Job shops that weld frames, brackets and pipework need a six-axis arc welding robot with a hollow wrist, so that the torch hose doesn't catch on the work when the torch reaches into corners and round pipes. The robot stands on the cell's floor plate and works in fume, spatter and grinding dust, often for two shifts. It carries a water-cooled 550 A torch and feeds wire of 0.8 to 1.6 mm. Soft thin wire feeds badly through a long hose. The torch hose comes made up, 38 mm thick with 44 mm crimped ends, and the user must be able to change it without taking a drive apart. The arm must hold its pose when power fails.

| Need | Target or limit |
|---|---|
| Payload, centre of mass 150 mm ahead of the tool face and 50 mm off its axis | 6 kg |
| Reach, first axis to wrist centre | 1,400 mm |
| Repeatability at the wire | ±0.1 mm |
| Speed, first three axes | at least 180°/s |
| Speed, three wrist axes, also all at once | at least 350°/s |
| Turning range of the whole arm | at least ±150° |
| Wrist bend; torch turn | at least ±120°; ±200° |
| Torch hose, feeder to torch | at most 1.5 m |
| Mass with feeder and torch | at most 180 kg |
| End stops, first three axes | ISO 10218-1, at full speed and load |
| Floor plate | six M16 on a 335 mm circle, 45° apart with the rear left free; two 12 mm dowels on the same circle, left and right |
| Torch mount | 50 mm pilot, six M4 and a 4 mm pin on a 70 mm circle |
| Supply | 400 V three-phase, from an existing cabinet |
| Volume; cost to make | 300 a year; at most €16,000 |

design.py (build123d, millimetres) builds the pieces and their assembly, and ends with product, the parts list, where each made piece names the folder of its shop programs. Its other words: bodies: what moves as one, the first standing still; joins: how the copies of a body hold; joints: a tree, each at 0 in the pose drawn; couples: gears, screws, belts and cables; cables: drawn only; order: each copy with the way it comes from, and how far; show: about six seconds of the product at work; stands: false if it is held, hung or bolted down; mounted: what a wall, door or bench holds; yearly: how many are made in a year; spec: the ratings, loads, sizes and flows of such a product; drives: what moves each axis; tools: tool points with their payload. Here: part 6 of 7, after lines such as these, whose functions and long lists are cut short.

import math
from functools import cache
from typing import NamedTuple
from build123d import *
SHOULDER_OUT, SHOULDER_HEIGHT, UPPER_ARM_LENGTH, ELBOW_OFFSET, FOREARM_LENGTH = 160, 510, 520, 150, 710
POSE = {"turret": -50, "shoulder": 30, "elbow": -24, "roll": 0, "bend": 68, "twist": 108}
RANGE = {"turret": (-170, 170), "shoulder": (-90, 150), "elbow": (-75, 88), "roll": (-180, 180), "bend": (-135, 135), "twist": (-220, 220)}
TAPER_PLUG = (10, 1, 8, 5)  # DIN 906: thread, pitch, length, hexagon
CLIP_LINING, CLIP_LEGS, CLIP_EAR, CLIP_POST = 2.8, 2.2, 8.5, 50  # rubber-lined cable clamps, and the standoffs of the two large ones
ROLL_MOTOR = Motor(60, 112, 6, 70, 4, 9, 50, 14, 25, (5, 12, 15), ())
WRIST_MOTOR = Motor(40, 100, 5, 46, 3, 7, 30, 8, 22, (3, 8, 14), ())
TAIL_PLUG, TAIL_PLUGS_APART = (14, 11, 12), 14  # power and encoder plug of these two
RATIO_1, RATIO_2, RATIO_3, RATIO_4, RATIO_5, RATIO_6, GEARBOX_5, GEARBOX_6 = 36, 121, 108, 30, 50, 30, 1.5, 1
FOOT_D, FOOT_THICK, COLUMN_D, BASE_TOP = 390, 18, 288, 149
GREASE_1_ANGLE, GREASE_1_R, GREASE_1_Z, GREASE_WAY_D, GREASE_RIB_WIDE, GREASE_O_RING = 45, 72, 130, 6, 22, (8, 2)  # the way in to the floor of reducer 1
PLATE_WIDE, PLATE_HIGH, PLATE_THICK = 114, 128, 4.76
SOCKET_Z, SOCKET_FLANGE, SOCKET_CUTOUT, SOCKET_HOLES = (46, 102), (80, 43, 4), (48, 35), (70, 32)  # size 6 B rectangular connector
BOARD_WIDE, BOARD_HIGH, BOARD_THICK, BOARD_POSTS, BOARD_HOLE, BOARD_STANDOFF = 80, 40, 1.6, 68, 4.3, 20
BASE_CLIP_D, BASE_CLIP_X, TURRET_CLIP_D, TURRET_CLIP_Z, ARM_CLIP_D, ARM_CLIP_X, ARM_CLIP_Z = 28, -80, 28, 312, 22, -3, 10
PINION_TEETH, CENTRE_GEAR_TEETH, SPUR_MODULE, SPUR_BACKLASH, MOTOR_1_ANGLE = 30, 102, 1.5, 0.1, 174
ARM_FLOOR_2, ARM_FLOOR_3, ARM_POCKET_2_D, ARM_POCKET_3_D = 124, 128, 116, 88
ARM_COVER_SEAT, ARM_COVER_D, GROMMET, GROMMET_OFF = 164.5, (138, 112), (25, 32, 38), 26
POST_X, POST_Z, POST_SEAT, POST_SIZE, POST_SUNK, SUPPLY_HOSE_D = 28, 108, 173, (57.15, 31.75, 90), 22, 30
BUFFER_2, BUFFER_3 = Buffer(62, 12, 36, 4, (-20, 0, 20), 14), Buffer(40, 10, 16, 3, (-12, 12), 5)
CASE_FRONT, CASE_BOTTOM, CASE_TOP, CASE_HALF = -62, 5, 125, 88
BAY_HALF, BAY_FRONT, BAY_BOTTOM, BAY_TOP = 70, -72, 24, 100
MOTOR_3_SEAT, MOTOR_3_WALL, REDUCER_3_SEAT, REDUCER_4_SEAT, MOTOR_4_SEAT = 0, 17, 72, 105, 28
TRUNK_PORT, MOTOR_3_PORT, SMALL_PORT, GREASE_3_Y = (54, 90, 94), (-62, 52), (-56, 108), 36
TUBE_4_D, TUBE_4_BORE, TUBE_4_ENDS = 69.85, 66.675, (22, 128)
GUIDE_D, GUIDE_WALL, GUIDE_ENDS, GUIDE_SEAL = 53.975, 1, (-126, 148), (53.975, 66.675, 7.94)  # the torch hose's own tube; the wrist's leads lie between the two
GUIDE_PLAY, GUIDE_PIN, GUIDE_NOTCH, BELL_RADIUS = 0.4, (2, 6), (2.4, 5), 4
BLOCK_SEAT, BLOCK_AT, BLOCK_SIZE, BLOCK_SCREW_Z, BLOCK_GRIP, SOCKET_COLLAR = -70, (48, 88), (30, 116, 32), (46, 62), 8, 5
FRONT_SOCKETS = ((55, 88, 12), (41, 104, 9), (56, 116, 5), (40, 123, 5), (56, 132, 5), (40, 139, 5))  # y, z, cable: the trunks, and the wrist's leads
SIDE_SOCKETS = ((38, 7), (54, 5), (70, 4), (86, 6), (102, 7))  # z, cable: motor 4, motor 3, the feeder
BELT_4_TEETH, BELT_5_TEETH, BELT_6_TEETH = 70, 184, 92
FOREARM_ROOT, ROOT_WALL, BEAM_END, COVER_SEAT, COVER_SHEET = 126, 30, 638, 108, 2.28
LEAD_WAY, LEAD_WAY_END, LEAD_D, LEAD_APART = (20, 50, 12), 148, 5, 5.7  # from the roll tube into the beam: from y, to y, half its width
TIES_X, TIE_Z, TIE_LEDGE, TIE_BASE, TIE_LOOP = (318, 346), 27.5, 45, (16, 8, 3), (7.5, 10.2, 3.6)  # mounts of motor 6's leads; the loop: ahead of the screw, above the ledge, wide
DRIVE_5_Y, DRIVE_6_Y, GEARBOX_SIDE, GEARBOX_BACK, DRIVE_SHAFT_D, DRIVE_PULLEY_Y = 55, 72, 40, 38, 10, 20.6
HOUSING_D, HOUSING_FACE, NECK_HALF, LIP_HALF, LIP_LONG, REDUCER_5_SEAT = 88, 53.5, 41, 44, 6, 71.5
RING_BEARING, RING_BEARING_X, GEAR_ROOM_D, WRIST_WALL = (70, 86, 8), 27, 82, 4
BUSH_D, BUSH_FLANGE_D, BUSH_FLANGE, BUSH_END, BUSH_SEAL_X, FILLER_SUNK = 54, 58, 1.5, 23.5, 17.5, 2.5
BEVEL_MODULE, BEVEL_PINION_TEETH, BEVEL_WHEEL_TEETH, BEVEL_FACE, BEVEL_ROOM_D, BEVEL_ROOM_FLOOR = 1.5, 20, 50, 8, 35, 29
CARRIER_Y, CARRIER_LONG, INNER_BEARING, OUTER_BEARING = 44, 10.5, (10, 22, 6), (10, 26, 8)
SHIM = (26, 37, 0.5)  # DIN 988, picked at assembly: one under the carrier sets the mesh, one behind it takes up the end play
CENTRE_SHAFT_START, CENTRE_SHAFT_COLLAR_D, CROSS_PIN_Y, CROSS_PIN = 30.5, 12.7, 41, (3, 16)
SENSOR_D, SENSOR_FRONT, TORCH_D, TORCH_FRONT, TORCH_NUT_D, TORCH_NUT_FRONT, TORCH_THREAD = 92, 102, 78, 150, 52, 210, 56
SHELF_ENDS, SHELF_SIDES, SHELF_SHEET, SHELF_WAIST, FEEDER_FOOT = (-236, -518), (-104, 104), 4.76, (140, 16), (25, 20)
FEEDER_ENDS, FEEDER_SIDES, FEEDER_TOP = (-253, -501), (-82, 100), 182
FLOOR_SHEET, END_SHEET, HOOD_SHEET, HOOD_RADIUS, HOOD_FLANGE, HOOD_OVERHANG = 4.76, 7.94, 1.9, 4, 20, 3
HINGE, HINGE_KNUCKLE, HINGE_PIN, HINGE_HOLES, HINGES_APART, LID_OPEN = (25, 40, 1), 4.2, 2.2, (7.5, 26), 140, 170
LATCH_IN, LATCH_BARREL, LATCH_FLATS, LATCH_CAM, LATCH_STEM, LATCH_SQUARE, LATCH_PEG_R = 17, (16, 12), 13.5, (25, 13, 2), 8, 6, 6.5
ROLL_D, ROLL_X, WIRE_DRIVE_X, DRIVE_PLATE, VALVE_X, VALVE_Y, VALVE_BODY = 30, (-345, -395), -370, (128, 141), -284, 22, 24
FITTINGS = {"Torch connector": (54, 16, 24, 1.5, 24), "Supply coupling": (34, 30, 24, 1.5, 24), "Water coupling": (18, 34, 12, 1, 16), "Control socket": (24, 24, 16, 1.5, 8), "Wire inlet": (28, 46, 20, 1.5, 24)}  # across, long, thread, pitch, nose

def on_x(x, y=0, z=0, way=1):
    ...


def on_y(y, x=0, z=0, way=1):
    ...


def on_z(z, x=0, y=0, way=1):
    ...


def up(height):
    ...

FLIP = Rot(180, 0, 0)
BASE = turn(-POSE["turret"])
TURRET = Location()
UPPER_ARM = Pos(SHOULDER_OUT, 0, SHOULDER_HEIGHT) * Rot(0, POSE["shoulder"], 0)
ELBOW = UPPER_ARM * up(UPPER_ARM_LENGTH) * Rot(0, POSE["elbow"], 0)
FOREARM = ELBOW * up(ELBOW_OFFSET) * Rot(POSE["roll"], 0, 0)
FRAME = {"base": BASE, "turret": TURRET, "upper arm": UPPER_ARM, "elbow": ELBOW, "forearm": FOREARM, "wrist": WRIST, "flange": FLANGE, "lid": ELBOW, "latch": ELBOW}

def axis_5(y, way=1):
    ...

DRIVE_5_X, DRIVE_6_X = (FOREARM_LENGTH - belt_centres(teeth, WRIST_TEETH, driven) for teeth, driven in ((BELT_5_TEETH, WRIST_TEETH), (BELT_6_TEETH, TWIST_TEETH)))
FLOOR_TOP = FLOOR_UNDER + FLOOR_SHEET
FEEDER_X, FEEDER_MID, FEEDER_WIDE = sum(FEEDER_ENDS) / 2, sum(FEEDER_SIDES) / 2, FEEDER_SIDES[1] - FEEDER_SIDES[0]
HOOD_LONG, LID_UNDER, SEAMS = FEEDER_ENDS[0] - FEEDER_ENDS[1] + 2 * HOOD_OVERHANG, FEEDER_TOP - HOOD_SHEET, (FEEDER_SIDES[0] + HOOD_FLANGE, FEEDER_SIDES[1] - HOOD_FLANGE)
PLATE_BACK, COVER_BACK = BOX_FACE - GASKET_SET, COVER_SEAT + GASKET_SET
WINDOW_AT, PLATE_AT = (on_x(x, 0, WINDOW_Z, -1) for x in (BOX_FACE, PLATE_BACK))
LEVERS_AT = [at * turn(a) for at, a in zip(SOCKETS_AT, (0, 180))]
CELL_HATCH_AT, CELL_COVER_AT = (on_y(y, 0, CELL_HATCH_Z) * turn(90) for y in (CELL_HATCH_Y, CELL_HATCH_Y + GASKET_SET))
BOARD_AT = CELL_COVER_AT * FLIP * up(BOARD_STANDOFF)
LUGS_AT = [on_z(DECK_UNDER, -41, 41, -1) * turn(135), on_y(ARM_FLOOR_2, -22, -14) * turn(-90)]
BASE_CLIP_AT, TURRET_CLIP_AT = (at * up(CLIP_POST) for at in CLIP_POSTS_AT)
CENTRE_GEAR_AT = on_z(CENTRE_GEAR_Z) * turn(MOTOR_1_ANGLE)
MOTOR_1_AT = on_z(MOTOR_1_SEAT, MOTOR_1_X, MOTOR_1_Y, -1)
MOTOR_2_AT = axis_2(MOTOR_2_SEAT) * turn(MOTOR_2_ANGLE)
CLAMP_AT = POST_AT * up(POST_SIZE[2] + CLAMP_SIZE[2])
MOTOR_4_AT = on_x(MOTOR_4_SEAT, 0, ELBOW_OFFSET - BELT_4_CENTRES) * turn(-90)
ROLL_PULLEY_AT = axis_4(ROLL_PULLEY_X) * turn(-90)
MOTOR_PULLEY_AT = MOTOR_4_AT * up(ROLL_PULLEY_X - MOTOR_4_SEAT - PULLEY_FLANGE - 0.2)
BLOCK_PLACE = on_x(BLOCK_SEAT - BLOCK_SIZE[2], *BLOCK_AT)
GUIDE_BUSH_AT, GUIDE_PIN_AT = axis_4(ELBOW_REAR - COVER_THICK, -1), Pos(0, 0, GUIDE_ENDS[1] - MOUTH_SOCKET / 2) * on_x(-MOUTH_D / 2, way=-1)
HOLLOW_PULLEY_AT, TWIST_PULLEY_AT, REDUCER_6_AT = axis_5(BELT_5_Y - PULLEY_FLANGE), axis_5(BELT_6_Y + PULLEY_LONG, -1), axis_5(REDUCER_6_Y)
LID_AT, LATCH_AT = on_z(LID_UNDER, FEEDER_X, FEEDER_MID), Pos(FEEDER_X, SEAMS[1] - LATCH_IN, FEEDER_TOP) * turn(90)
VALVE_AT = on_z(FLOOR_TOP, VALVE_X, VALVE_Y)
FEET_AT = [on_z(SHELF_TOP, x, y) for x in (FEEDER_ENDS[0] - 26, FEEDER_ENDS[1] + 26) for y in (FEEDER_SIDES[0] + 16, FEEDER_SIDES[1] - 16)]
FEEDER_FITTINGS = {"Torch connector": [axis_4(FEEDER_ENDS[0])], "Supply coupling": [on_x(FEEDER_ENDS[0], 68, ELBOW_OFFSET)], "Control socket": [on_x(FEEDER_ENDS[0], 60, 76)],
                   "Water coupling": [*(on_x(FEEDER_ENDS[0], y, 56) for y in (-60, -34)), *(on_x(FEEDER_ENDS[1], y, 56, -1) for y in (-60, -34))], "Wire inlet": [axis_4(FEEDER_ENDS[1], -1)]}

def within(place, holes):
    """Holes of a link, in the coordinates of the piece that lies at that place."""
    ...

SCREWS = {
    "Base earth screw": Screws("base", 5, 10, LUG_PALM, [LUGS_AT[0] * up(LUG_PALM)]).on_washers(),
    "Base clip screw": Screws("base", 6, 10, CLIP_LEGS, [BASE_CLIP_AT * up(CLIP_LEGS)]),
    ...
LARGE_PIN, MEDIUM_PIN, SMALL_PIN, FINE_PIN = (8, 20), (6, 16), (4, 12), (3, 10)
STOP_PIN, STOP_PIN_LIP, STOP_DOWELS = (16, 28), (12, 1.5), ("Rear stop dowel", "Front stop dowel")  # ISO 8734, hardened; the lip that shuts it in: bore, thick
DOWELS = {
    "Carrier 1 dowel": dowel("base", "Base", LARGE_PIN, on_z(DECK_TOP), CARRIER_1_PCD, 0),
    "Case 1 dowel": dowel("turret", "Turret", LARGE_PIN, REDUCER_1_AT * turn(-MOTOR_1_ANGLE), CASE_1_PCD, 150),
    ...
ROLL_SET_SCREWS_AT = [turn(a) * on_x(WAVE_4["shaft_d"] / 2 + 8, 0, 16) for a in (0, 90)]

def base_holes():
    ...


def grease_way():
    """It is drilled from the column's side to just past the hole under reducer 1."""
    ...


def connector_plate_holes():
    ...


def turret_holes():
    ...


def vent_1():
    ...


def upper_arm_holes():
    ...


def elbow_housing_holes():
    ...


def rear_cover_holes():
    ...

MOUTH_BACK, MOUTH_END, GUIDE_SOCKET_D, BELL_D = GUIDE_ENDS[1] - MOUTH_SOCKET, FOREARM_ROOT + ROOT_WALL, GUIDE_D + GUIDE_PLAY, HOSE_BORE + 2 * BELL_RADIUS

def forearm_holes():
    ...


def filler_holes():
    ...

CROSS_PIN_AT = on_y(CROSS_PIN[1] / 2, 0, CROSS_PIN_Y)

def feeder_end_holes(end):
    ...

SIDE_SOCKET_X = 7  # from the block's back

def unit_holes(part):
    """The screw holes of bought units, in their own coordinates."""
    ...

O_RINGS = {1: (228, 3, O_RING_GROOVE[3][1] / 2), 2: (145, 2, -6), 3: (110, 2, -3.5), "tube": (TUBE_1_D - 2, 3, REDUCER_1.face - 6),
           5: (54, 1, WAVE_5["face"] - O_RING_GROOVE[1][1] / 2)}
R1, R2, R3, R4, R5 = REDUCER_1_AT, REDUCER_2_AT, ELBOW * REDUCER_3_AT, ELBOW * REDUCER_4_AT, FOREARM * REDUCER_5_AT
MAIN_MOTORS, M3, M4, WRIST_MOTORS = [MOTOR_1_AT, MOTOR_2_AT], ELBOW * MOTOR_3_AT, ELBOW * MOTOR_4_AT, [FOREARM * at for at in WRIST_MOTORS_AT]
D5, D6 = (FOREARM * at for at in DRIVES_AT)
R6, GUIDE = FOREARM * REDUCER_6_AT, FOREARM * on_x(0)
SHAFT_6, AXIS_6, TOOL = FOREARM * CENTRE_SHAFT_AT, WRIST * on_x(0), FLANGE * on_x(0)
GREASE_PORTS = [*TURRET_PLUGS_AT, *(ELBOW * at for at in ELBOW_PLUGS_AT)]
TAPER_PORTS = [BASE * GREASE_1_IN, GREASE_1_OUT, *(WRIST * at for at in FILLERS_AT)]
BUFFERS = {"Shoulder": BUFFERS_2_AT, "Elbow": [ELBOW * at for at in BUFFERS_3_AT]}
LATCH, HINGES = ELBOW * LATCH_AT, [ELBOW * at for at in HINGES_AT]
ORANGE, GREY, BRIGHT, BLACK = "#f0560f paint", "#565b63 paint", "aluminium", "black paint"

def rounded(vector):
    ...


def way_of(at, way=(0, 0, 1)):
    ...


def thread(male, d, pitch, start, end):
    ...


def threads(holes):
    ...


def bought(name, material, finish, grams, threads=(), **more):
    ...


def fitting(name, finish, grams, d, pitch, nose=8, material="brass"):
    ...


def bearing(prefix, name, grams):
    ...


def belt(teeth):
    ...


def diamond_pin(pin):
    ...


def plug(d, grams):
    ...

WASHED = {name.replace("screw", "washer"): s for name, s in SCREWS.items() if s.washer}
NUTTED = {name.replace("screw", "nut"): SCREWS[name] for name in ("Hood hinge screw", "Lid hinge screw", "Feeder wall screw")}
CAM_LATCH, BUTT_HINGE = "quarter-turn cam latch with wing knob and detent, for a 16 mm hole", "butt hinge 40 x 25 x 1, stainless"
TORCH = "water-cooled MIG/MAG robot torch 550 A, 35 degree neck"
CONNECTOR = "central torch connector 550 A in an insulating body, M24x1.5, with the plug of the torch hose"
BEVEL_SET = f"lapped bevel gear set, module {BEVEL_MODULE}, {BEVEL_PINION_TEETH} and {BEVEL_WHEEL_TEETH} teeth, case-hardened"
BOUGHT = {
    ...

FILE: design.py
    "Pinion washer": bought("large washer 6.4 x 25 x 2, steel", "steel", "zinc steel", 7),
    "Turret tube seal": bought("rotary shaft seal 60 x 80 x 8, type A, nbr", "rubber NBR", "black rubber", 28),
    "Roll tube seal": bought("rotary shaft seal 2 1/8 x 2 5/8 x 5/16 inch, nbr", "rubber NBR", "black rubber", 18),
    "Flange seal": bought("slim rotary shaft seal 74 x 82 x 4, fkm", "rubber FKM", "black rubber", 6),
    "Grease plug": plug(10, 8), "Small plug": plug(10, 8), "Large plug": plug(16, 24),
    "Taper plug": bought("taper screw plug DIN906 M{0}x{1}, steel, hexagon socket {3}".format(*TAPER_PLUG), "steel", "blackened steel", 3.9, [thread(True, *TAPER_PLUG[:2], 0, -TAPER_PLUG[2])]),
    "Sealing ring": bought("flat sealing ring DIN 7603 10 x 14 x 1, copper, for M10", "copper", "copper", 0.6),
    **{name: {"bought": "ORING {}x{}".format(*size), "material": "rubber NBR"} for name, size in
       zip(("Case 1 O-ring", "Case 2 O-ring", "Case 3 O-ring", "Tube O-ring", "Output 5 O-ring", "Grease way O-ring"), (*O_RINGS.values(), GREASE_O_RING))},
    "Bush O-ring": {"bought": f"ORING {BUSH_D - 1}x2", "material": "rubber FKM"},
    "Carrier shim": bought("shim ring {} x {} x {}, steel, DIN 988".format(*SHIM), "steel", "steel", 1.8),
    "Grease nipple": bought("grease nipple M6, DIN 71412 A, straight", "steel", "zinc steel", 3, [thread(True, 6, 1, 0, -5.5)]),
    "Shoulder buffer": bought("polyurethane stop buffer {} x {} x {}, 95 Shore A, on a steel strip with bushes, for three M4".format(*BUFFER_2), "rubber PU", "black rubber", 42),
    "Elbow buffer": bought("polyurethane stop buffer {} x {} x {}, 95 Shore A, on a steel strip, for two M3".format(*BUFFER_3), "rubber PU", "black rubber", 12),
    "Stop sleeve": bought("polyurethane spring tube 30 x 20 x 42, 95 Shore A", "rubber PU", "black rubber", 20),
    "Hose clamp": bought(f"half of a pipe clamp DIN 3015-1, group 4, {SUPPLY_HOSE_D} mm", "PP", "black plastic", 19),
    "Roll pulley set screw": {"bought": "ISO4026 M4x8"}, "Motor pulley set screw": {"bought": "ISO4026 M4x6"}, "Twist pulley set screw": {"bought": "ISO4026 M4x6"},
    "Roll belt": belt(BELT_4_TEETH), "Bend belt": belt(BELT_5_TEETH), "Twist belt": belt(BELT_6_TEETH),
    "Junction block": bought("modular plug distributor with eleven keyed sockets, 400 V 10 A", "PA6", "black plastic", 130),
    "Wrist dowel": {"bought": "ISO2338 4x14"}, "Roll ring dowel": {"bought": "ISO2338 {}x{}".format(*SMALL_PIN)}, **{name: diamond_pin(pin) for name, pin in DOWELS.items() if pin.diamond},
    **dict.fromkeys(STOP_DOWELS, bought("hardened dowel pin {} m6 x {}, steel, ISO 8734".format(*STOP_PIN), "steel", "steel", 43)), "Guide pin": {"bought": "ISO2338 {}x{}".format(*GUIDE_PIN)},
    **{f"Pulley bearing {ring} ring": {"bought": "BEARING 6000"} for ring in ("outer", "inner")},  # sealed, 2RS: it runs in the dry belt room and keeps its own grease
    **{f"Pinion bearing {ring} ring": {"bought": "BEARING 6900"} for ring in ("outer", "inner")},  # sealed, 2RS: it shuts the gears' room toward the belts
    **bearing("Flange bearing", "thin crossed roller bearing 70 x 86 x 8", 100),
    # The bevel set comes from a gear cutter, since a hob can't cut it
    "Bevel pinion": bought(f"pinion of a {BEVEL_SET}", "case-hardening steel 16MnCr5", "steel", 35),
    "Bevel wheel": bought(f"wheel of a {BEVEL_SET}", "case-hardening steel 16MnCr5", "steel", 200, threads(unit_holes("bevel wheel"))),
    "Cross pin": {"bought": "ISO2338 {}x{}".format(*CROSS_PIN)},
    "Collision sensor": bought("hollow torch mount with collision switch, 24 V", "aluminium", BRIGHT, 650, threads(unit_holes("sensor"))),
    "Torch body": bought(TORCH, "PA6-GF30", "black plastic", 620, [thread(True, TORCH_THREAD, 1.5, SENSOR_FRONT, SENSOR_FRONT - 12)]),
    "Torch nut": bought(TORCH, "PA6-GF30", "#f0560f plastic", 120), "Torch neck": bought(TORCH, "copper", "#6d7177 paint", 560),
    "Gas nozzle": bought(TORCH, "copper", "nickel", 95), "Contact tip": bought(TORCH, "copper", "copper", 15),
    "Front hose end": bought(TORCH, "brass", "black plastic", 60), "Neck insulator": bought(TORCH, "PA6-GF30", "yellow plastic", 2), "Nozzle insulator": bought(TORCH, "PA6-GF30", "yellow plastic", 1.3),
    "Feeder foot": bought("rubber buffer mount 25 x 20 M6, two tapped holes", "rubber NR", "black rubber", 26, [thread(False, 6, 1, 0, 6), thread(False, 6, 1, FEEDER_FOOT[1], FEEDER_FOOT[1] - 6)]),
    "Wire drive": bought("four-roll wire drive on an insulating base, with 42 V 120 W worm gear motor and encoder", "aluminium", BRIGHT, 2850, threads(SCREWS["Wire drive screw"].tapped())),
    "Hinge fixed leaf": bought(BUTT_HINGE, "stainless steel 304", "stainless steel", 6), "Hinge moving leaf": bought(BUTT_HINGE, "stainless steel 304", "stainless steel", 4),
    "Latch body": bought(CAM_LATCH, "zinc", "black paint", 12, [thread(True, LATCH_BARREL[0], 1, 0, -LATCH_BARREL[1])]),
    "Latch knob": bought(CAM_LATCH, "zinc", "black paint", 16, threads(within(LATCH_AT, SCREWS["Latch screw"].tapped()))),
    "Latch nut": bought("thin nut M16x1 of a cam latch, 19 across flats", "steel", "zinc steel", 3, [thread(False, LATCH_BARREL[0], 1, 0, 3)]),
    "Latch cam": bought("cranked cam 25 for a quarter-turn latch, 6 mm square", "steel", "zinc steel", 8),
    "Gas valve": bought("solenoid valve 2/2 for shielding gas, 24 V 6 W, closed at rest, 6 mm barbs", "brass", "brass", 140, threads(within(VALVE_AT, SCREWS["Gas valve screw"].tapped()))),
    "Torch connector": fitting(CONNECTOR, "#4a55c8 plastic", 180, *FITTINGS["Torch connector"][2:]), "Rear hose end": bought(CONNECTOR, "brass", "black plastic", 60),
    "Supply coupling": fitting("insulated coupling for welding current and gas, M24x1.5", "nickel", 150, *FITTINGS["Supply coupling"][2:]),
    "Control socket": fitting("circular socket, 12 poles, M16x1.5", "nickel", 35, *FITTINGS["Control socket"][2:]),
    "Water coupling": fitting("quick coupling for cooling water, M12x1", "brass", 40, *FITTINGS["Water coupling"][2:]),
    "Wire inlet": fitting("insulating wire inlet with a quick coupling for the conduit, M20x1.5", "black plastic", 30, *FITTINGS["Wire inlet"][2:], material="PA6-GF30"),
    **{name: {"bought": f"{s.head} M{s.d}x{s.length}"} for name, s in SCREWS.items()},
    **{name: {"bought": f"ISO10511 M{s.d}"} for name, s in NUTTED.items()},
    **{name: {4: bought("heavy washer DIN 7349 M4, 4.3 x 12 x 1.6", "steel", "zinc steel", 1.2), 5: bought("serrated lock washer DIN 6798 A 5.3", "spring steel", "zinc steel", 0.3)}.get(s.d, {"bought": f"ISO7089 M{s.d}"})
       for name, s in WASHED.items()},
}
TAPPED = {
    "Base": base_holes() + grease_way(), "Connector plate": connector_plate_holes(), "Turret": turret_holes() + vent_1(), "Upper arm": upper_arm_holes(), "Elbow housing": elbow_housing_holes(), "Rear cover": rear_cover_holes(),
    "Forearm": forearm_holes(), "Wrist body": filler_holes(), "Feeder front": feeder_end_holes(FEEDER_ENDS[0]), "Feeder back": feeder_end_holes(FEEDER_ENDS[1]),
}


# ---------------------------------------------------------------- product: bodies and joints

COUNT = {
    **{name: len(s.at) for name, s in (SCREWS | WASHED | NUTTED).items()}, **{name: len(places) for name, places in FEEDER_FITTINGS.items()},
    **{f"Reducer {n} {part}": 2 for n in (1, 2, 3) for part in ("disc", "bearing")},
    **dict.fromkeys(("Base socket", "Base plug", "Socket lever", "Board standoff", "Arm cable clamp", "Hose clamp", "Roll pulley set screw", "Drive bracket", "Wrist dowel", "Grommet",
                     "Tie mount", "Carrier shim", "Shoulder buffer", "Elbow buffer", "Hinge fixed leaf", "Hinge moving leaf"), 2),
    "Feeder foot": len(FEET_AT),
}


def copies(*names):
    """A copy's name stands for itself, a piece's name for all of its copies."""
    return [copy for name in names for copy in ([name] if name.split("-")[-1].isdigit() else [f"{name}-{k + 1}" for k in range(COUNT.get(name, 1))])]


def housed(motor, number=1, plugs="plugs"):
    return [f"{motor} {part}-{number}" for part in ("stator", "brake", "encoder", plugs)]


def cased(number):
    return [f"Reducer {number} {part}" for part in ("case", "disc", "bearing", "seal")]


SPINNING = ("Centre gear screw", "Pinion screw", "Hollow pulley screw", "Keeper screw", "Centre shaft screw", "Centre shaft washer")


def grease_plugs(*numbers):
    return [f"{part}-{k}" for k in numbers for part in ("Sealing ring", "Grease plug")]


def link(name, *pieces):
    return copies(*pieces, *(screw for screw, s in (SCREWS | WASHED | NUTTED).items() if s.link == name and screw not in SPINNING), *(pin for pin in DOWELS if DOWELS[pin].link == name))


TORCH_PARTS = ("Torch body", "Front hose end", "Torch nut", "Torch neck", "Neck insulator", "Nozzle insulator", "Gas nozzle", "Contact tip")
BODIES = {
    "base": link("base", "Base", "Connector gasket", "Connector plate", "Base socket", "Base plug", "Socket lever", "Board standoff", "Backup board", "Turret tube", "Reducer 1 carrier", "Tube O-ring",
                 "Earth lug-1", "Clip standoff-1", "Base cable clamp", "Cell gasket", "Cell cover", "Turret stop", "Stop sleeve", "Grease way O-ring", "Taper plug-1"),
    "turret": link("turret", "Turret", *cased(1), *cased(2), *housed("Main motor", 1), *housed("Main motor", 2), "Turret tube seal", "Zero plate", *grease_plugs(1, 2, 3), "Taper plug-2", "Shoulder stop",
                   "Case 1 O-ring", "Case 2 O-ring", "Clip standoff-2", "Turret cable clamp", "Shoulder buffer"),
    "upper arm": link("upper arm", "Upper arm", "Reducer 2 carrier", "Reducer 3 carrier", "Lower arm cover", "Upper arm cover", "Grommet", "Hose post", "Hose clamp",
                      "Supply inlet", "Earth lug-2", "Arm cable clamp"),
    "elbow": link("elbow", "Elbow housing", *cased(3), "Elbow stop", *housed("Elbow motor"), "Large plug-1", "Large plug-2", "Cable gland", "Small gland", "Lead bush", "Roll ring", "Reducer 4 case", "Motor bracket", *housed("Roll motor", 1, "plug"),
                  "Roll belt", "Rear cover", "Roll tube seal", "Junction block", "Feeder channel", "Feeder shelf", "Feeder foot", "Feeder floor", "Feeder front", "Feeder back", "Feeder hood", "Wire drive", "Gas valve", *FITTINGS,
                  "Case 3 O-ring", *grease_plugs(4, 5), "Elbow buffer", "Small plug-2", "Feeder side", "Hinge fixed leaf", "Plug gasket", "Plug cover", "Guide bush", "Rear hose end"),
    "lid": link("lid", "Feeder lid", "Feeder window", "Hinge moving leaf", "Latch body", "Latch nut"),
    "latch": link("latch", "Latch knob", "Latch cam"),
    "forearm": link("forearm", "Forearm", "Reducer 4 output", "Roll tube", "Grease nipple", "Small plug-1", "Large plug-3", "Tie mount", "Belt gasket", "Forearm cover", *housed("Wrist motor", 1, "plug"), *housed("Wrist motor", 2, "plug"),
                    "Gearbox 5 housing", "Gearbox 6 housing", "Drive bracket", "Bend belt", "Twist belt", "Wrist housing", "Wrist dowel", "Wrist cover", "Reducer 5 case", "Reducer 6 case", "Hose guide", "Guide mouth", "Guide pin"),
    "wrist": link("wrist", "Wrist body", "Reducer 5 output", "Bearing carrier", "Carrier shim", "Hose bush", "Pinion bearing outer ring", "Flange bearing outer ring", "Bearing cap", "Flange seal", "Output 5 O-ring", "Taper plug-3", "Taper plug-4"),
    "flange": link("flange", "Tool flange", "Flange bearing inner ring", "Bevel wheel", "Bush O-ring", "Collision sensor", *TORCH_PARTS),
    "centre gear": copies("Centre gear", "Reducer 1 input", "Centre gear screw"),
    "rotor 1": copies("Main motor rotor-1", "Main motor key-1", "Pinion", "Pinion washer", "Pinion screw"),
    "rotor 2": copies("Main motor rotor-2", "Main motor key-2", "Reducer 2 input"),
    "rotor 3": copies("Elbow motor rotor", "Elbow motor key", "Reducer 3 input"),
    "wave generator 4": copies("Reducer 4 wave generator", "Roll pulley", "Roll pulley set screw"),
    "rotor 4": copies("Roll motor rotor", "Roll motor key", "Motor pulley", "Motor pulley set screw"),
    "wave generator 5": copies("Reducer 5 wave generator", "Hollow pulley", "Hollow pulley screw", "Pulley bearing outer ring"),
    "drive pulley 5": copies("Gearbox 5 output", "Wrist key-3", "Wrist pulley-1", "Pulley keeper-1", "Keeper screw-1"),
    "rotor 5": copies("Wrist motor rotor-1", "Wrist key-1", "Gearbox 5 input"),
    "centre shaft": copies("Centre shaft", "Wrist key-5", "Reducer 6 output", "Centre shaft washer", "Centre shaft screw", "Pulley bearing inner ring", "Pinion bearing inner ring", "Bevel pinion", "Cross pin"),
    "wave generator 6": copies("Reducer 6 wave generator", "Twist pulley", "Twist pulley set screw"),
    "drive pulley 6": copies("Gearbox 6 output", "Wrist key-4", "Wrist pulley-2", "Pulley keeper-2", "Keeper screw-2"),
    "rotor 6": copies("Wrist motor rotor-2", "Wrist key-2", "Gearbox 6 input"),
}


def hinge(name, on, at, moves=None):
    travel = {"range": [limit - POSE[name] for limit in RANGE[name]]} if name in RANGE else {}
    return {"name": name, "type": "hinge", "on": on, "moves": moves or name, "at": rounded(at.position), "axis": way_of(at), **travel}


JOINTS = [
    hinge("turret", "base", on_z(BASE_TOP)), hinge("shoulder", "turret", R2, "upper arm"), hinge("elbow", "upper arm", R3), hinge("roll", "elbow", R4, "forearm"),
    hinge("bend", "forearm", FOREARM * axis_5(REDUCER_5_SEAT), "wrist"), hinge("twist", "wrist", AXIS_6 * up(RING_BEARING_X), "flange"),
    hinge("centre gear", "turret", CENTRE_GEAR_AT), hinge("rotor 1", "turret", MOTOR_1_AT * FLIP), hinge("rotor 2", "turret", MOTOR_2_AT), hinge("rotor 3", "elbow", M3),
    hinge("wave generator 4", "elbow", R4), hinge("rotor 4", "elbow", M4),
    hinge("wave generator 5", "forearm", FOREARM * axis_5(REDUCER_5_SEAT)), hinge("drive pulley 5", "forearm", D5 * on_y(0)), hinge("rotor 5", "forearm", WRIST_MOTORS[0]),
    hinge("centre shaft", "wrist", SHAFT_6 * up(CARRIER_Y)), hinge("wave generator 6", "forearm", R6), hinge("drive pulley 6", "forearm", D6 * on_y(0)), hinge("rotor 6", "forearm", WRIST_MOTORS[1]),
    {**hinge("lid", "elbow", ELBOW * on_x(FEEDER_X, SEAMS[0], FEEDER_TOP + HINGE_KNUCKLE / 2)), "range": [0, LID_OPEN], "after": {"latch": 90}, "holds_by": "hand"},
    {**hinge("latch", "lid", LATCH), "range": [0, 90], "holds_by": ["Latch knob-1", "Latch body-1"]},
]


def couple(follows, drive, between, **how):
    return {"follows": follows, "drive": drive, "between": copies(*between), **how}


COUPLES = [
    couple("centre gear", "turret", ("Reducer 1 input", "Reducer 1 carrier"), ratio=-RATIO_1, unit=True),
    couple("rotor 1", "centre gear", ("Pinion", "Centre gear"), ratio=-CENTRE_GEAR_TEETH / PINION_TEETH),
    couple("rotor 2", "shoulder", ("Reducer 2 input", "Reducer 2 carrier"), ratio=RATIO_2, unit=True),
    couple("rotor 3", "elbow", ("Reducer 3 input", "Reducer 3 carrier"), ratio=-RATIO_3, unit=True),
    couple("wave generator 4", "roll", ("Reducer 4 wave generator", "Reducer 4 output"), ratio=-RATIO_4, unit=True),
    couple("rotor 4", "wave generator 4", ("Motor pulley", "Roll pulley"), belt="Roll belt-1"),
    couple("wave generator 5", "bend", ("Reducer 5 wave generator", "Reducer 5 output"), ratio=-RATIO_5, unit=True),
    couple("drive pulley 5", "wave generator 5", ("Wrist pulley-1", "Hollow pulley"), belt="Bend belt-1"),
    couple("rotor 5", "drive pulley 5", ("Gearbox 5 input", "Gearbox 5 output"), ratio=GEARBOX_5, unit=True),
    couple("centre shaft", "twist", ("Bevel pinion", "Bevel wheel"), ratio=-BEVEL_WHEEL_TEETH / BEVEL_PINION_TEETH),
    couple("wave generator 6", "centre shaft", ("Reducer 6 wave generator", "Reducer 6 output"), ratio=-RATIO_6, unit=True),
    couple("drive pulley 6", "wave generator 6", ("Wrist pulley-2", "Twist pulley"), belt="Twist belt-1"),
    couple("rotor 6", "drive pulley 6", ("Gearbox 6 input", "Gearbox 6 output"), ratio=GEARBOX_6, unit=True),
]


def drive(joint, motor, number, rated, peak, speed, **more):
    return {"joint": joint, "by": [f"{motor} stator-{number}", f"{motor} rotor-{number}"], "rated": rated, "peak": peak, "speed": speed, "brake": True, **more}


# Each rating is the least of the reducer's, the belt's (160 N, twice that at the peak) and the motor's through the gearing, at 80% efficiency.
DRIVES = [
    drive("turret", "Main motor", 1, 620, 1850, 200), drive("shoulder", "Main motor", 2, 600, 1500, 200), drive("elbow", "Elbow motor", 1, 205, 610, 220),
    drive("roll", "Roll motor", 1, 54, 100, 400), drive("bend", "Wrist motor", 1, 17, 39, 400), drive("twist", "Wrist motor", 2, 9, 19, 600, **{"with": "bend"}),
]
PRESSED = [
    ("Turret tube seal-1", "Turret-1"), ("Roll tube seal-1", "Rear cover-1"), ("Flange seal-1", "Bearing cap-1"), ("Roll tube-1", "Reducer 4 output-1"),
    ("Main motor key-1", "Main motor rotor-1"), ("Main motor key-2", "Main motor rotor-2"), ("Elbow motor key-1", "Elbow motor rotor-1"), ("Roll motor key-1", "Roll motor rotor-1"),
    ("Wrist key-1", "Wrist motor rotor-1"), ("Wrist key-2", "Wrist motor rotor-2"), ("Wrist key-3", "Gearbox 5 output-1"), ("Wrist key-4", "Gearbox 6 output-1"), ("Wrist key-5", "Centre shaft-1"),
    ("Wrist dowel-1", "Forearm-1"), ("Wrist dowel-2", "Forearm-1"), ("Cross pin-1", "Centre shaft-1"), ("Bevel pinion-1", "Centre shaft-1"),
    ("Pulley bearing outer ring-1", "Hollow pulley-1"), ("Pulley bearing inner ring-1", "Centre shaft-1"), ("Pinion bearing outer ring-1", "Bearing carrier-1"), ("Pinion bearing inner ring-1", "Centre shaft-1"),
    ("Grommet-1", "Lower arm cover-1"), ("Grommet-2", "Upper arm cover-1"), ("Lead bush-1", "Elbow housing-1"),
    ("Hose bush-1", "Wrist body-1"), ("Guide mouth-1", "Forearm-1"), ("Guide pin-1", "Guide mouth-1"), *((f"{name}-1", f"{pin.piece}-1") for name, pin in DOWELS.items()),
]
GLUED = [("Feeder window-1", "Feeder lid-1")]
LOCKED = [(f"Socket lever-{k}", f"Base {half}-{k}") for k in (1, 2) for half in ("socket", "plug")]


# ---------------------------------------------------------------- product: order of assembly

def put(names, at=None, travel=40, way=(0, 0, 1)):
    """The pieces come from the z side of that place, or from its side named."""
    names = [names] if isinstance(names, str) else names
    return {"put": names if names[0][0] == "@" else copies(*names), **({"from": way_of(at, way), "travel": travel} if at else {})}


def screwed(name, first=0, last=None):
    s = SCREWS[name]
    return put(copies(name)[first:last], FRAME[s.link] * s.at[first], s.length + 1)


def washed(name, first=0, last=None):
    s = SCREWS[name]
    return put(copies(name.replace("screw", "washer"))[first:last], FRAME[s.link] * s.at[first], 5), screwed(name, first, last)


def nutted(name):
    s = SCREWS[name]
    return screwed(name), put(name.replace("screw", "nut"), FRAME[s.link] * s.at[0], s.length, BACK)


def pinned(*names):
    """The press's nose holds a diamond pin by its flats, which sets the way its lands face."""
    return [put(name, FRAME[DOWELS[name].link] * DOWELS[name].at, DOWELS[name].length) for name in names]


def buffered(joint, name):
    """A stop gets its buffers on the bench."""
    each = len(SCREWS[name].at) // 2
    return group(f"{joint.lower()} stop", put(f"{joint} stop"), *(step for k, at in enumerate(BUFFERS[joint]) for step in (put(f"{joint} buffer-{k + 1}", at, 5), screwed(name, each * k, each * k + each))))


def kept(k):
    return put(f"Pulley keeper-{k + 1}", SHAFT_6, 25), screwed("Keeper screw", k, k + 1)


def plugged(*numbers):
    return [put(name, GREASE_PORTS[k - 1], 15) for k in numbers for name in grease_plugs(k)]


def tapered(*numbers):
    return [put(f"Taper plug-{k}", TAPER_PORTS[k - 1], 12) for k in numbers]


def steered(names, at, *moves):
    """Straight moves in the frame of that place, from where the pieces lie outward."""
    return {"put": names if names[0][0] == "@" else copies(*names), "path": [way_of(at, move) for move in moves]}


def group(name, *steps):
    return {"group": name, "steps": list(steps)}


def wound(name):
    """An O-ring is eased into its groove."""
    return {"put": copies(name), "in_place": "wound"}


BACK, SIDE = (0, 0, -1), (1, 0, 0)


def motor_steps(motor, number, key_copy, at, plugs="plugs"):
    return [put([*housed(motor, number, plugs), f"{motor} rotor-{number}"]), put(key_copy, at, 8, SIDE)]


def wrist_drive(axis):
    k, box = axis - 5, (D5, D6)[axis - 5]
    return [
        group(f"motor {axis}", *motor_steps("Wrist motor", k + 1, f"Wrist key-{k + 1}", WRIST_MOTORS[k], "plug")),
        group(f"drive {axis}", put([f"Gearbox {axis} {part}" for part in ("housing", "input", "output")]), put(f"@motor {axis}", WRIST_MOTORS[k], 25, BACK), screwed("Wrist motor screw", 4 * k, 4 * k + 4),
              put(f"Drive bracket-{k + 1}", box, 10, SIDE), screwed("Gearbox screw", 2 * k, 2 * k + 2), put(f"Wrist key-{k + 3}", box, 5, SIDE), put(f"Wrist pulley-{k + 1}", box * on_y(0), 15)),
    ]


DRIVE_5_TILT = 5  # about its motor's tail, so that the gearbox clears the bracket's pad
DRIVE_5_TURN = {"at": rounded((WRIST_MOTORS[0] * Pos(-WRIST_MOTOR.frame / 2, 0, -WRIST_MOTOR.length)).position), "axis": way_of(FOREARM), "angle": DRIVE_5_TILT}
DRIVE_5_PATH = [Vector(130, 0, 0).rotate(Axis.Z, DRIVE_5_TILT), (0, 65, 0)]  # out from under the forearm's skin, and through the hatch
ORDER = [
    put("Base"), *pinned("Carrier 1 dowel"), put("Grease way O-ring", TURRET, 12), *tapered(1),
    group("turret stop", put("Turret stop"), put("Stop sleeve", TURRET, 80, BACK)), put("@turret stop", TURRET, 35), screwed("Stop 1 screw"),
    group("reducer 1", put([*cased(1), "Reducer 1 carrier", "Reducer 1 input"]), put("Case 1 O-ring", TURRET, 30), wound("Tube O-ring"), put("Centre gear", TURRET, 10), screwed("Centre gear screw")),
    group("turret", put("Turret"), *pinned("Case 1 dowel", "Case 2 dowel", *STOP_DOWELS), *tapered(2), put("Turret tube seal", TURRET, 52, BACK), put("@reducer 1", R1, 40), screwed("Case 1 screw")),
    put("@turret", TURRET, 45), screwed("Carrier 1 screw"), put("Turret tube", TURRET, 160, BACK), screwed("Guide tube screw"),
    put(["Earth lug-1", "Clip standoff-1"], TURRET, 15, BACK), *washed("Base earth screw"), put("Base cable clamp", TURRET, 10, BACK), screwed("Base clip screw"),
    put("Clip standoff-2", TURRET_CLIP_AT, 12), put("Turret cable clamp", TURRET, 160), screwed("Turret clip screw"),
    group("connector plate", put("Connector plate"), put("Base socket", BASE * PLATE_AT, 20), screwed("Socket screw")),
    put("Connector gasket", BASE * PLATE_AT, 5), put("@connector plate", BASE * PLATE_AT, 20), screwed("Connector plate screw"), put("Base plug", BASE * PLATE_AT, 20),
    *(steered([name], BASE * at, (0, 12, 0), (0, 0, 100)) for name, at in zip(copies("Socket lever"), LEVERS_AT)),
    group("cell cover", put("Cell cover"), put("Board standoff", BASE * BOARD_AT, 10), screwed("Standoff screw"), put("Backup board", BASE * BOARD_AT, 10), screwed("Board screw")),
    put("Cell gasket", BASE * CELL_COVER_AT, 5), put("@cell cover", BASE * CELL_COVER_AT, 45), screwed("Cell cover screw"),
    group("motor 1", *motor_steps("Main motor", 1, "Main motor key-1", MOTOR_1_AT), put("Pinion", MOTOR_1_AT, 45), put("Pinion washer", MOTOR_1_AT, 5), screwed("Pinion screw")),
    put("@motor 1", TURRET, 220), screwed("Motor 1 screw"),
    group("reducer 2", put([*cased(2), "Reducer 2 carrier", "Reducer 2 input"]), wound("Case 2 O-ring")), put("@reducer 2", R2, 100), screwed("Case 2 screw"),
    buffered("Shoulder", "Buffer 2 screw"), put("@shoulder stop", R2, 25), screwed("Stop 2 screw"),
    group("motor 2", *motor_steps("Main motor", 2, "Main motor key-2", MOTOR_2_AT)), put("@motor 2", MOTOR_2_AT, 130, BACK), screwed("Motor 2 screw"),
    put("Zero plate", TURRET, 10), screwed("Zero plate screw"), *plugged(1, 2, 3),
    group("upper arm", put("Upper arm"), *pinned("Carrier 2 dowel", "Carrier 3 dowel")), put("@upper arm", R2, 20), *washed("Carrier 2 screw"),
    put("Hose post", R2, 10), screwed("Hose post screw"), put("Hose clamp-1", R2, 10), put("Supply inlet", R2, 25), put("Hose clamp-2", R2, 25), screwed("Hose clamp screw"),
    group("motor 3", *motor_steps("Elbow motor", 1, "Elbow motor key-1", M3)),
    group("reducer 3", put([*cased(3), "Reducer 3 carrier", "Reducer 3 input"]), wound("Case 3 O-ring")), buffered("Elbow", "Buffer 3 screw"),
    group("elbow", put("Elbow housing"), *pinned("Case 3 dowel", "Roll ring dowel"), put("@reducer 3", R3, 105), screwed("Case 3 screw"), put("@elbow stop", R3, 20), screwed("Stop 3 screw"),
          put("@motor 3", M3, 130, BACK), screwed("Motor 3 screw"), put(["Large plug-1", "Large plug-2", "Small plug-2"], R3, 20, BACK), put("Cable gland", R3, 20), put("Lead bush", R4, 50, BACK), *plugged(4, 5)),
    put("@elbow", R3, 20, BACK), *washed("Carrier 3 screw"), put(["Earth lug-2", "Arm cable clamp"], R2, 50), *washed("Arm earth screw"), screwed("Arm clip screw"),
    put(["Lower arm cover", "Upper arm cover"], R2, 10), screwed("Arm cover screw"), put("Grommet", R2, 10),
    # The roll drive is built, and its belt tensioned, on the bench.
    group("motor 4", *motor_steps("Roll motor", 1, "Roll motor key-1", M4, "plug")),
    group("motor bracket", put("Motor bracket"), put("@motor 4", M4, 30, BACK), screwed("Motor 4 screw"), put("Motor pulley", M4, 20), put("Motor pulley set screw", ELBOW * MOTOR_PULLEY_AT, 15, (-1, 0, 0))),
    group("guide mouth", put("Guide mouth"), put("Guide pin", GUIDE * GUIDE_PIN_AT, 7)),
    group("beam", put("Forearm"), *pinned("Output 4 dowel"), put("@guide mouth", R4, 32, BACK), put("Grease nipple", R4, 7), put(["Small plug-1", "Large plug-3"], R5, 15), put("Wrist dowel", R4, 10),
          put("Tie mount", SHAFT_6, 65), screwed("Tie mount screw")),
    group("roll drive", put("Roll ring"), *pinned("Case 4 dowel"), put([f"Reducer 4 {part}" for part in ("case", "output", "wave generator")], R4, 30, BACK), screwed("Case 4 screw"),
          put("Roll tube", R4, 90, BACK), put("@beam", R4, 10), put("Forearm screw", R4, 75, BACK),
          put("Roll pulley", R4, 42, BACK), *(put(f"Roll pulley set screw-{k + 1}", ELBOW * ROLL_PULLEY_AT * at, 10) for k, at in enumerate(ROLL_SET_SCREWS_AT)),
          put("Roll belt", R4, 30, BACK), put("@motor bracket", R4, 42, BACK), *washed("Motor bracket screw")),
    # Rolled by hand with the brake lifted, the forearm's open side lets a straight driver reach each screw of the ring.
    put("@roll drive", R4, 240), *(steered([f"Roll ring screw-{k + 1}"], ELBOW * at, (0, 0, 26), (60, 0, 0)) for k, at in enumerate(SCREWS["Roll ring screw"].at[:7])), screwed("Roll ring screw", 7),
    # The wrist's leads are drawn in before the guide. The block's side sockets are plugged from the rear, and its front sockets through the hatch.
    put("Junction block", R4, 45, BACK), put("Junction block screw", R4, 45, BACK), put("Hose guide", R4, 260, BACK),
    group("rear cover", put("Rear cover"), put("Roll tube seal", R4, 10), put("Small gland", R4, 10, BACK)),
    put("@rear cover", R4, 30, BACK), screwed("Rear cover screw"), put("Guide bush", R4, 12, BACK), *washed("Guide bush screw"),
    put("Plug gasket", R3, 5), put("Plug cover", R3, 5), screwed("Plug cover screw"),
    put("Wrist housing", R4, 15), put("Wrist housing screw", R4, 130), *pinned("Case 5 dowel"),
    put([f"Reducer 5 {part}" for part in ("case", "output", "wave generator")], R5, 30), screwed("Case 5 screw"), put("Hollow pulley", SHAFT_6, 35), screwed("Hollow pulley screw"),
    group("centre shaft", put("Centre shaft"), put(["Pinion bearing outer ring", "Pinion bearing inner ring"], SHAFT_6, 22, BACK), put("Bearing carrier", SHAFT_6, 62), put("Carrier shim-2", SHAFT_6, 52),
          put("Carrier shim-1", SHAFT_6, 15, BACK), put("Bevel pinion", SHAFT_6, 15, BACK), put("Cross pin", SHAFT_6 * CROSS_PIN_AT, 18)),
    group("flange", put("Tool flange"), *pinned("Tool dowel", "Bevel wheel dowel")),
    group("bearing cap", put("Bearing cap"), put("Flange seal", TOOL, 6)),
    group("output", put("@flange"), put("@bearing cap", TOOL, 26, BACK), put(["Flange bearing outer ring", "Flange bearing inner ring"], TOOL, 15, BACK), put("Bevel wheel", TOOL, 8, BACK),
          screwed("Bevel wheel screw"), wound("Bush O-ring")),
    group("wrist body", put("Wrist body"), *pinned("Output 5 dowel")),
    put("@centre shaft", R5, 70), put(["Pulley bearing outer ring", "Pulley bearing inner ring"], SHAFT_6, 42), put("Output 5 O-ring", R5, 25), put("@wrist body", R5, 30), put("Wrist body screw", R5, 110),
    put("Hose bush", TOOL, 36), put("@output", TOOL, 35), screwed("Bearing cap screw"), *tapered(3, 4),
    # Each wrist belt slides onto its two pulleys from the open side, before their keepers go on. Motor 5 is plugged in at the hatch, before it slides under the skin.
    *wrist_drive(5), {**steered(["@drive 5"], FOREARM, *DRIVE_5_PATH), "turn": DRIVE_5_TURN}, *washed("Drive bracket screw", 0, 2), put("Bend belt", SHAFT_6, 35), *kept(0),
    *wrist_drive(6), put("@drive 6", SHAFT_6, 60), *washed("Drive bracket screw", 2, 4),
    group("reducer 6", put([f"Reducer 6 {part}" for part in ("case", "output", "wave generator")]), put("Twist pulley", R6, 12, BACK), put("Twist pulley set screw", FOREARM * TWIST_PULLEY_AT, 15, (-1, 0, 0))),
    put("Wrist key-5", FOREARM, 4, SIDE), put("Twist belt", SHAFT_6, 30), put("@reducer 6", SHAFT_6, 30), *washed("Centre shaft screw"), *kept(1),
    put("Belt gasket", SHAFT_6, 5), put("Forearm cover", SHAFT_6, 10), screwed("Forearm cover screw"), put("Wrist cover", SHAFT_6, 20), screwed("Case 6 screw"), screwed("Wrist cover screw"),
    put("Feeder channel", ELBOW, 10, BACK), screwed("Feeder channel screw"), put("Feeder shelf", ELBOW, 10), screwed("Feeder shelf screw"),
    group("lid", put("Feeder lid"), put("Feeder window", ELBOW, 5, BACK), put(["Latch body", "Latch knob"], ELBOW, 18), put("Latch nut", ELBOW, 15, BACK), put("Latch cam", ELBOW, 15, BACK), screwed("Latch screw"),
          *(put([f"Hinge fixed leaf-{k}", f"Hinge moving leaf-{k}"], ELBOW, 5) for k in (1, 2)), *nutted("Lid hinge screw"), put("Feeder hood", ELBOW, 5, BACK), *nutted("Hood hinge screw"), *nutted("Feeder wall screw")),
    group("feeder", put("Feeder floor"), put("Feeder foot", ELBOW, 10, BACK), screwed("Feeder mount screw"), put(["Wire drive", "Gas valve"], ELBOW, 10), screwed("Wire drive screw"), screwed("Gas valve screw"),
          put(["Feeder front", "Feeder back"], ELBOW, 10), screwed("Feeder floor screw"), screwed("Feeder front screw"),
          put(["Torch connector", "Rear hose end"], R4, 26), put(["Supply coupling", "Control socket", "Water coupling-1", "Water coupling-2"], R4, 26), put(["Wire inlet", "Water coupling-3", "Water coupling-4"], R4, 26, BACK),
          put("@lid", ELBOW, 170), screwed("Feeder hood screw", 0, 6), put("Feeder side", R3, 25), screwed("Feeder hood screw", 6, 12)),
    put("@feeder", ELBOW, 10), screwed("Feeder foot screw"),
    put("Collision sensor", TOOL, 10), screwed("Collision sensor screw"), put(TORCH_PARTS, TOOL, 40),
]


# ---------------------------------------------------------------- product: cables

def via(body, *points):
    """Points of a cable in a link's frame, each with the way that the cable runs there."""
    return [[body, rounded((FRAME[body] * Pos(*p[:3])).position), way_of(FRAME[body], Vector(*p[3:]).normalized())] for p in points]


def cable(d, *runs, finish="black rubber"):
    return {"d": d, "finish": finish, "through": [point for run in runs for point in run]}


def centre_of(clamp, d):
    return (clamp * Pos(-d / 2 - CLIP_EAR, 0, d / 2 + CLIP_LINING)).position


LOOP_R, LOOP_OUT, LOOP_Z = 50, 96, 36  # the harness lies in a slack loop on the base's floor

def harness(signal, pin, left, high):
    """From a socket through the base's clamp, round the loop, and up the turret tube to the clamp above it; the cable lies so far left of the bundle's middle, and above it."""
    start, end, knee = centre_of(BASE_CLIP_AT, BASE_CLIP_D), centre_of(TURRET_CLIP_AT, TURRET_CLIP_D), LOOP_OUT - LOOP_R
    middle = [(start.X - 8, start.Y, start.Z, 0), (start.X + 8, start.Y, start.Z, 0), (-20, 28, (start.Z + LOOP_Z) / 2, 80), (knee - 4, LOOP_OUT - 8, LOOP_Z, 0),
              (LOOP_OUT, knee - 12, LOOP_Z, -90), (LOOP_OUT, -knee - 4, LOOP_Z, -90), (LOOP_OUT / 2, -LOOP_OUT - 2, LOOP_Z, 180), (0, -LOOP_R, LOOP_Z, 90)]
    loop = [(*(Vector(x, y, z) + Vector(0, left, high).rotate(Axis.Z, way)), *Vector(1, 0, 0).rotate(Axis.Z, way)) for x, y, z, way in middle]
    return (via("base", (PINS, pin, SOCKET_Z[signal], 1, 0, 0), *loop, (-left, -high, LOOP_Z + LOOP_R, 0, 0, 1))
            + via("turret", *((end.X - left, end.Y - high, end.Z + z, 0, 0, 1) for z in (-8, 8))))


def front_socket(k, way):
    return (BLOCK_SEAT + SOCKET_COLLAR, *FRONT_SOCKETS[k][:2], way, 0, 0)


def side_lead(k, *onward):
    z, d = SIDE_SOCKETS[k]
    return cable(d, via("elbow", (BLOCK_PLACE.position.X + SIDE_SOCKET_X, BLOCK_AT[0] - BLOCK_SIZE[0] / 2 - SOCKET_COLLAR, z, 0, -1, 0), *onward))


BOW_Y = 212  # the trunks' service bow over the elbow: 260 and more of each lie free from grommet to gland, and the end of the range asks for 218


def bow(start, end):
    """A half circle that leaves the upper arm and meets the elbow along y."""
    a, b = (UPPER_ARM * Pos(*start)).position, (ELBOW * Pos(*end)).position
    across, out = (a - b) / 2, Vector(0, (a - b).length / 2, 0)
    return [[body, rounded((a + b) / 2 + across * math.cos(t) + out * math.sin(t)), rounded((out * math.cos(t) - across * math.sin(t)).normalized())]
            for k, body in enumerate(("upper arm", "upper arm", "elbow", "elbow")) for t in [k * math.pi / 3]]


def trunk(k, s):
    """From the turret, under all that the upper arm sweeps, then inside that arm and into the elbow; s keeps the two trunks apart."""
    (x, y, z), top, (low, high) = TRUNK_PORT, UPPER_ARM_LENGTH, (floor + ARM_CLIP_D / 2 + CLIP_LINING for floor in (ARM_FLOOR_2, ARM_FLOOR_3))
    return (via("turret", (24 + s, 52 - s, 374, 0.7, 1, 0.4), (58 + s, 120, 384, 0.4, 1, 0.1), (74 + s, 176, 392, 0.1, 1, 0.2))
            + via("upper arm", (s, 222, -80, 0, 0, 1), (s, 167, -GROMMET_OFF - 1, 0, -1, 0.24), (s + ARM_CLIP_X, low, ARM_CLIP_Z, 0, 0, 1), (s, 143, 80, 0, 0, 1), (s, 148, top - 66, 0, 0, 1),
                  (s + ARM_CLIP_X, high, top - ARM_CLIP_Z, 0, 0, 1), (s, 167, top + GROMMET_OFF, 0, 1, 0.36))
            + bow((s, BOW_Y + s, top + GROMMET_OFF + 7), (x + s, BOW_Y + s, z)) + via("elbow", (x + s, y - 6, z, 0, -1, 0), (8, 42 - s, 92, -1, 0, 0), front_socket(k, -1)))


def round_axis_4(x, radius, angle, way=(0, 0, 1), z=0):
    """A point so far round the roll axis from +y, and a way that is given along, outward and round."""
    return (*(Vector(x, radius, 0).rotate(Axis.X, angle) + (0, 0, z)), *Vector(way).rotate(Axis.X, angle))


LEAD_R, LEAD_OUTER_R, LEAD_WALL, LEAD_TURN, LEAD_ENTRY, LEAD_BEND_R = (GUIDE_D + TUBE_4_BORE) / 4, 80, 25, 140, -55, 21


def wrist_lead(k, *onward):
    """Along the barrel's wall, back through a rolling U onto the hose guide, and between that and the roll tube into the forearm. The U takes up the roll."""
    s, bend = (1.5 - k) * LEAD_APART, LEAD_BEND_R + k * LEAD_APART
    x, aside = TUBE_4_ENDS[0] - bend, math.degrees(s / LEAD_R)
    wall = [round_axis_4(x, LEAD_OUTER_R, a, z=ELBOW_OFFSET) for a in (LEAD_WALL, (LEAD_WALL + LEAD_TURN) / 2, LEAD_TURN)]
    apex = Vector(x, (LEAD_R + LEAD_OUTER_R) / 2, (LEAD_OUTER_R - LEAD_R) / 2).rotate(Axis.X, LEAD_TURN) + (0, 0, ELBOW_OFFSET)
    guide = [round_axis_4(x, LEAD_R, a, (0, 0, -1)) for a in (LEAD_TURN, 95, 50, LEAD_ENTRY + aside + math.degrees(bend / LEAD_R))]
    guide.append(round_axis_4(x + 0.3 * bend, LEAD_R, LEAD_ENTRY + aside + math.degrees(0.3 * bend / LEAD_R), (1, 0, -1)))
    tube = [round_axis_4(along, LEAD_R, angle + aside, (1, 0, slant)) for along, angle, slant in ((TUBE_4_ENDS[0], LEAD_ENTRY, 0), (72, LEAD_ENTRY / 2, 0.45), (FOREARM_ROOT + 1, 0, 0))]
    return cable(LEAD_D, via("elbow", front_socket(k + 2, 1), *wall, (*apex, *Vector(0, -1, 0).rotate(Axis.X, LEAD_TURN))),
                 via("forearm", *guide, *tube, (LEAD_WAY_END - 6.5, 37, s, 1, 1.2, 0), (LEAD_WAY_END + 8, 44, s, 1, 0, 0), *onward))


def motor_5_lead(k, low, side):
    """Its loop under the motor is long enough to reach the hatch."""
    tail, z = DRIVE_5_X - GEARBOX_BACK - WRIST_MOTOR.length - TAIL_PLUG[2], side * TAIL_PLUGS_APART / 2
    return wrist_lead(k, (212, 42, low, 1, 0, 0), (262, 42, low, 1, 0, 0), (278, 58, low, 0, 1, 0), (262, 74, low, -1, 0, 0),
                      (tail - 4, DRIVE_5_Y, low - 4, -1, 0, 0), (tail - 4 - (z - low + 4) / 2, DRIVE_5_Y, (z + low - 4) / 2, 0, 0, 1), *((x, DRIVE_5_Y, z, 1, 0, 0) for x in (tail - 4, tail)))


def motor_6_lead(k, side):
    """Two ties hold it down, 13 and more clear of belt 5 and its pulley."""
    tail, y = DRIVE_6_X - GEARBOX_BACK - WRIST_MOTOR.length - TAIL_PLUG[2], TIE_LEDGE + TIE_LOOP[1] - side * (LEAD_D + 0.2) / 2
    return wrist_lead(k, (212, 44, 34 - 6 * k, 1, 0, 0), *((x, y, TIE_Z, 1, 0, 0) for x in (TIES_X[0] - 6, TIES_X[1] + TIE_LOOP[0])), (tail, DRIVE_6_Y, side * TAIL_PLUGS_APART / 2, 1, 0, 0))


def motor_4_lead(k, side):
    x, low, high = MOTOR_4_SEAT - ROLL_MOTOR.length - TAIL_PLUG[2] / 2, SIDE_SOCKETS[k][0] - 9.5 * k, MOTOR_4_AT.position.Z + side * TAIL_PLUGS_APART / 2
    return side_lead(k, (x, -14, low, 0, -1, 0), (x, -14 - (high - low) / 2, (low + high) / 2, 0, 0, 1), (x, -14, high, 0, 1, 0), (x, -TAIL_PLUG[0] / 2, high, 0, 1, 0))


def motor_3_lead(k, s, *onward):
    return side_lead(k, (-102, 0, SIDE_SOCKETS[k][0] - 4, 0, -1, -0.3), (-102, -38, MOTOR_3_PORT[1] + 2 * s + 6, 0, -1, -0.3), *((x, MOTOR_3_PORT[0], MOTOR_3_PORT[1] + s, 1, 0, 0) for x in (BAY_FRONT - 6, CASE_FRONT + 2)), *onward)


def water_hoses(k, finish):
    """Through the feeder, and from its front up to the torch connector."""
    (x, y, z), (*_, nose), long = FEEDER_FITTINGS["Water coupling"][k].position, FITTINGS["Water coupling"], FITTINGS["Water coupling"][1]
    return [cable(8, via("elbow", (FEEDER_ENDS[1] + nose, y, z, 1, 0, 0), (x - nose, y, z, 1, 0, 0)), finish=finish),
            cable(6, via("elbow", (x + long, y, z, 1, 0, 0), (x + long + 20, y + 6, z + 21, 0, 0.3, 1), (x + 30, y / 2, z + 46, -1, 0.4, 0.4), (x + 8, y / 4, z + 73, 0, 0.2, 1)), finish=finish)]


PINS, FEEDER_INSIDE, GAS_Z = PLATE_BACK - PLATE_THICK + 14, FEEDER_ENDS[0] - END_SHEET, FLOOR_TOP + VALVE_BODY / 2
HOSE_BOW = (445, -165, 55, 1, -0.15, 0.7)  # 725 of hose lie free over the 554 from the guide to the wrist: the bend takes up this bow
HOSE_RUN = (via("elbow", (FEEDER_ENDS[0] + 16, 0, ELBOW_OFFSET, 1, 0, 0)) + via("forearm", *((x, 0, 0, 1, 0, 0) for x in (GUIDE_ENDS[0], MOUTH_END)), HOSE_BOW) + via("wrist", (0, 0, 0, 1, 0, 0)))
CELL_PLUG = (BOARD_AT * Pos(-20, 12, BOARD_THICK + 7)).position
BASE_LUG, ARM_LUG = ((*(at * Pos(15, 0, 2.45)).position, *way_of(at, (-1, 0, 0))) for at in LUGS_AT)
CLAMP_Y, EARTH = CLAMP_AT.position.Y, "#9bbf1f rubber"
COVER_LOOP = [(*(Vector(0, 0, -28).rotate(Axis.Y, a) + (-58, SMALL_PORT[0], SMALL_PORT[1] + 28)), *Vector(-1, 0, 0).rotate(Axis.Y, a)) for a in range(180, 361, 60)]  # in the feeder's lead, so that the rear cover comes away

# Supply, from the controller's cabinet through the two base plugs; the cabinet fuses each rail, and its stop circuit has two channels and drops the drives' contactors and the brakes.
#   Power plug, 20 poles and earth: six servo amplifiers, 400 V, peak 14 A for motors 1 and 2, 6 A for motor 3, 3.5 A for motor 4, 1.5 A for motors 5 and 6; wire drive 42 V 5 A from the welding set.
#   Signal plug, 34 poles: brakes 24 V 3.2 A in all; the encoders' bus, 5 V 0.9 A; the thermal protectors in series; collision switch 24 V 20 mA in the stop circuit; gas valve 24 V 0.25 A.
#   Earth: a 4 mm2 lead to the base's own screw, a branch of the power trunk to the upper arm's, and a core to each motor's frame for turret, elbow and forearm. The feeder is insulated from them.
#   Backup board: 3.6 V cell, 150 uA for the six encoders' turn counters, by the 4 mm lead to the signal socket. It comes out with its cover, and is changed with the controller on.
#   Motors and brakes 1 and 2: a 9 mm cable each (4 x 1.5 and 2 x 0.5 mm2); their encoders: a 6 mm cable each.
#   Motors 3 to 6 and wire drive: the 12 mm power trunk (15 cores, 0.5 and 0.75 mm2). Their brakes and encoders, collision switch and gas valve: the 9 mm signal trunk.
#   From the junction block each motor has a power lead (phases, earth, brake) and an encoder lead: 6 and 4 mm for motor 3, 7 and 5 mm for motor 4, 5 mm each (0.25 mm2 cores) for motors 5 and 6.
#   The six cables through axis 1 are torsion cables for 360 degrees a metre; 0.8 m of them lie free between the clamps of base and turret.
#   Welding current, 550 A at 60% duty on 150 mm2, and gas: the cell's hanging hose plugs into the inlet on the upper arm; from there the 30 mm hose goes to the feeder,
#   a flat braid and the gas valve to the torch connector, and the water-cooled 38 mm torch hose to the torch.
#   Wire and cooling water come from the cell to the feeder's back. The torch hose holds them too, and the collision switch's 3 mm lead, which is drawn on its axis
CABLES = [
    cable(9, harness(False, 14, 9.1, -2.4), via("turret", (-30, 10, 381, 0, 0, 1))),
    cable(6, harness(True, 6, 6.2, 7.3), via("turret", (-30, -24, 380, 0, 0, 1), (-34, -22, 411, 0, 0, 1), (-34, -1, 431, 0, 1, 0))),
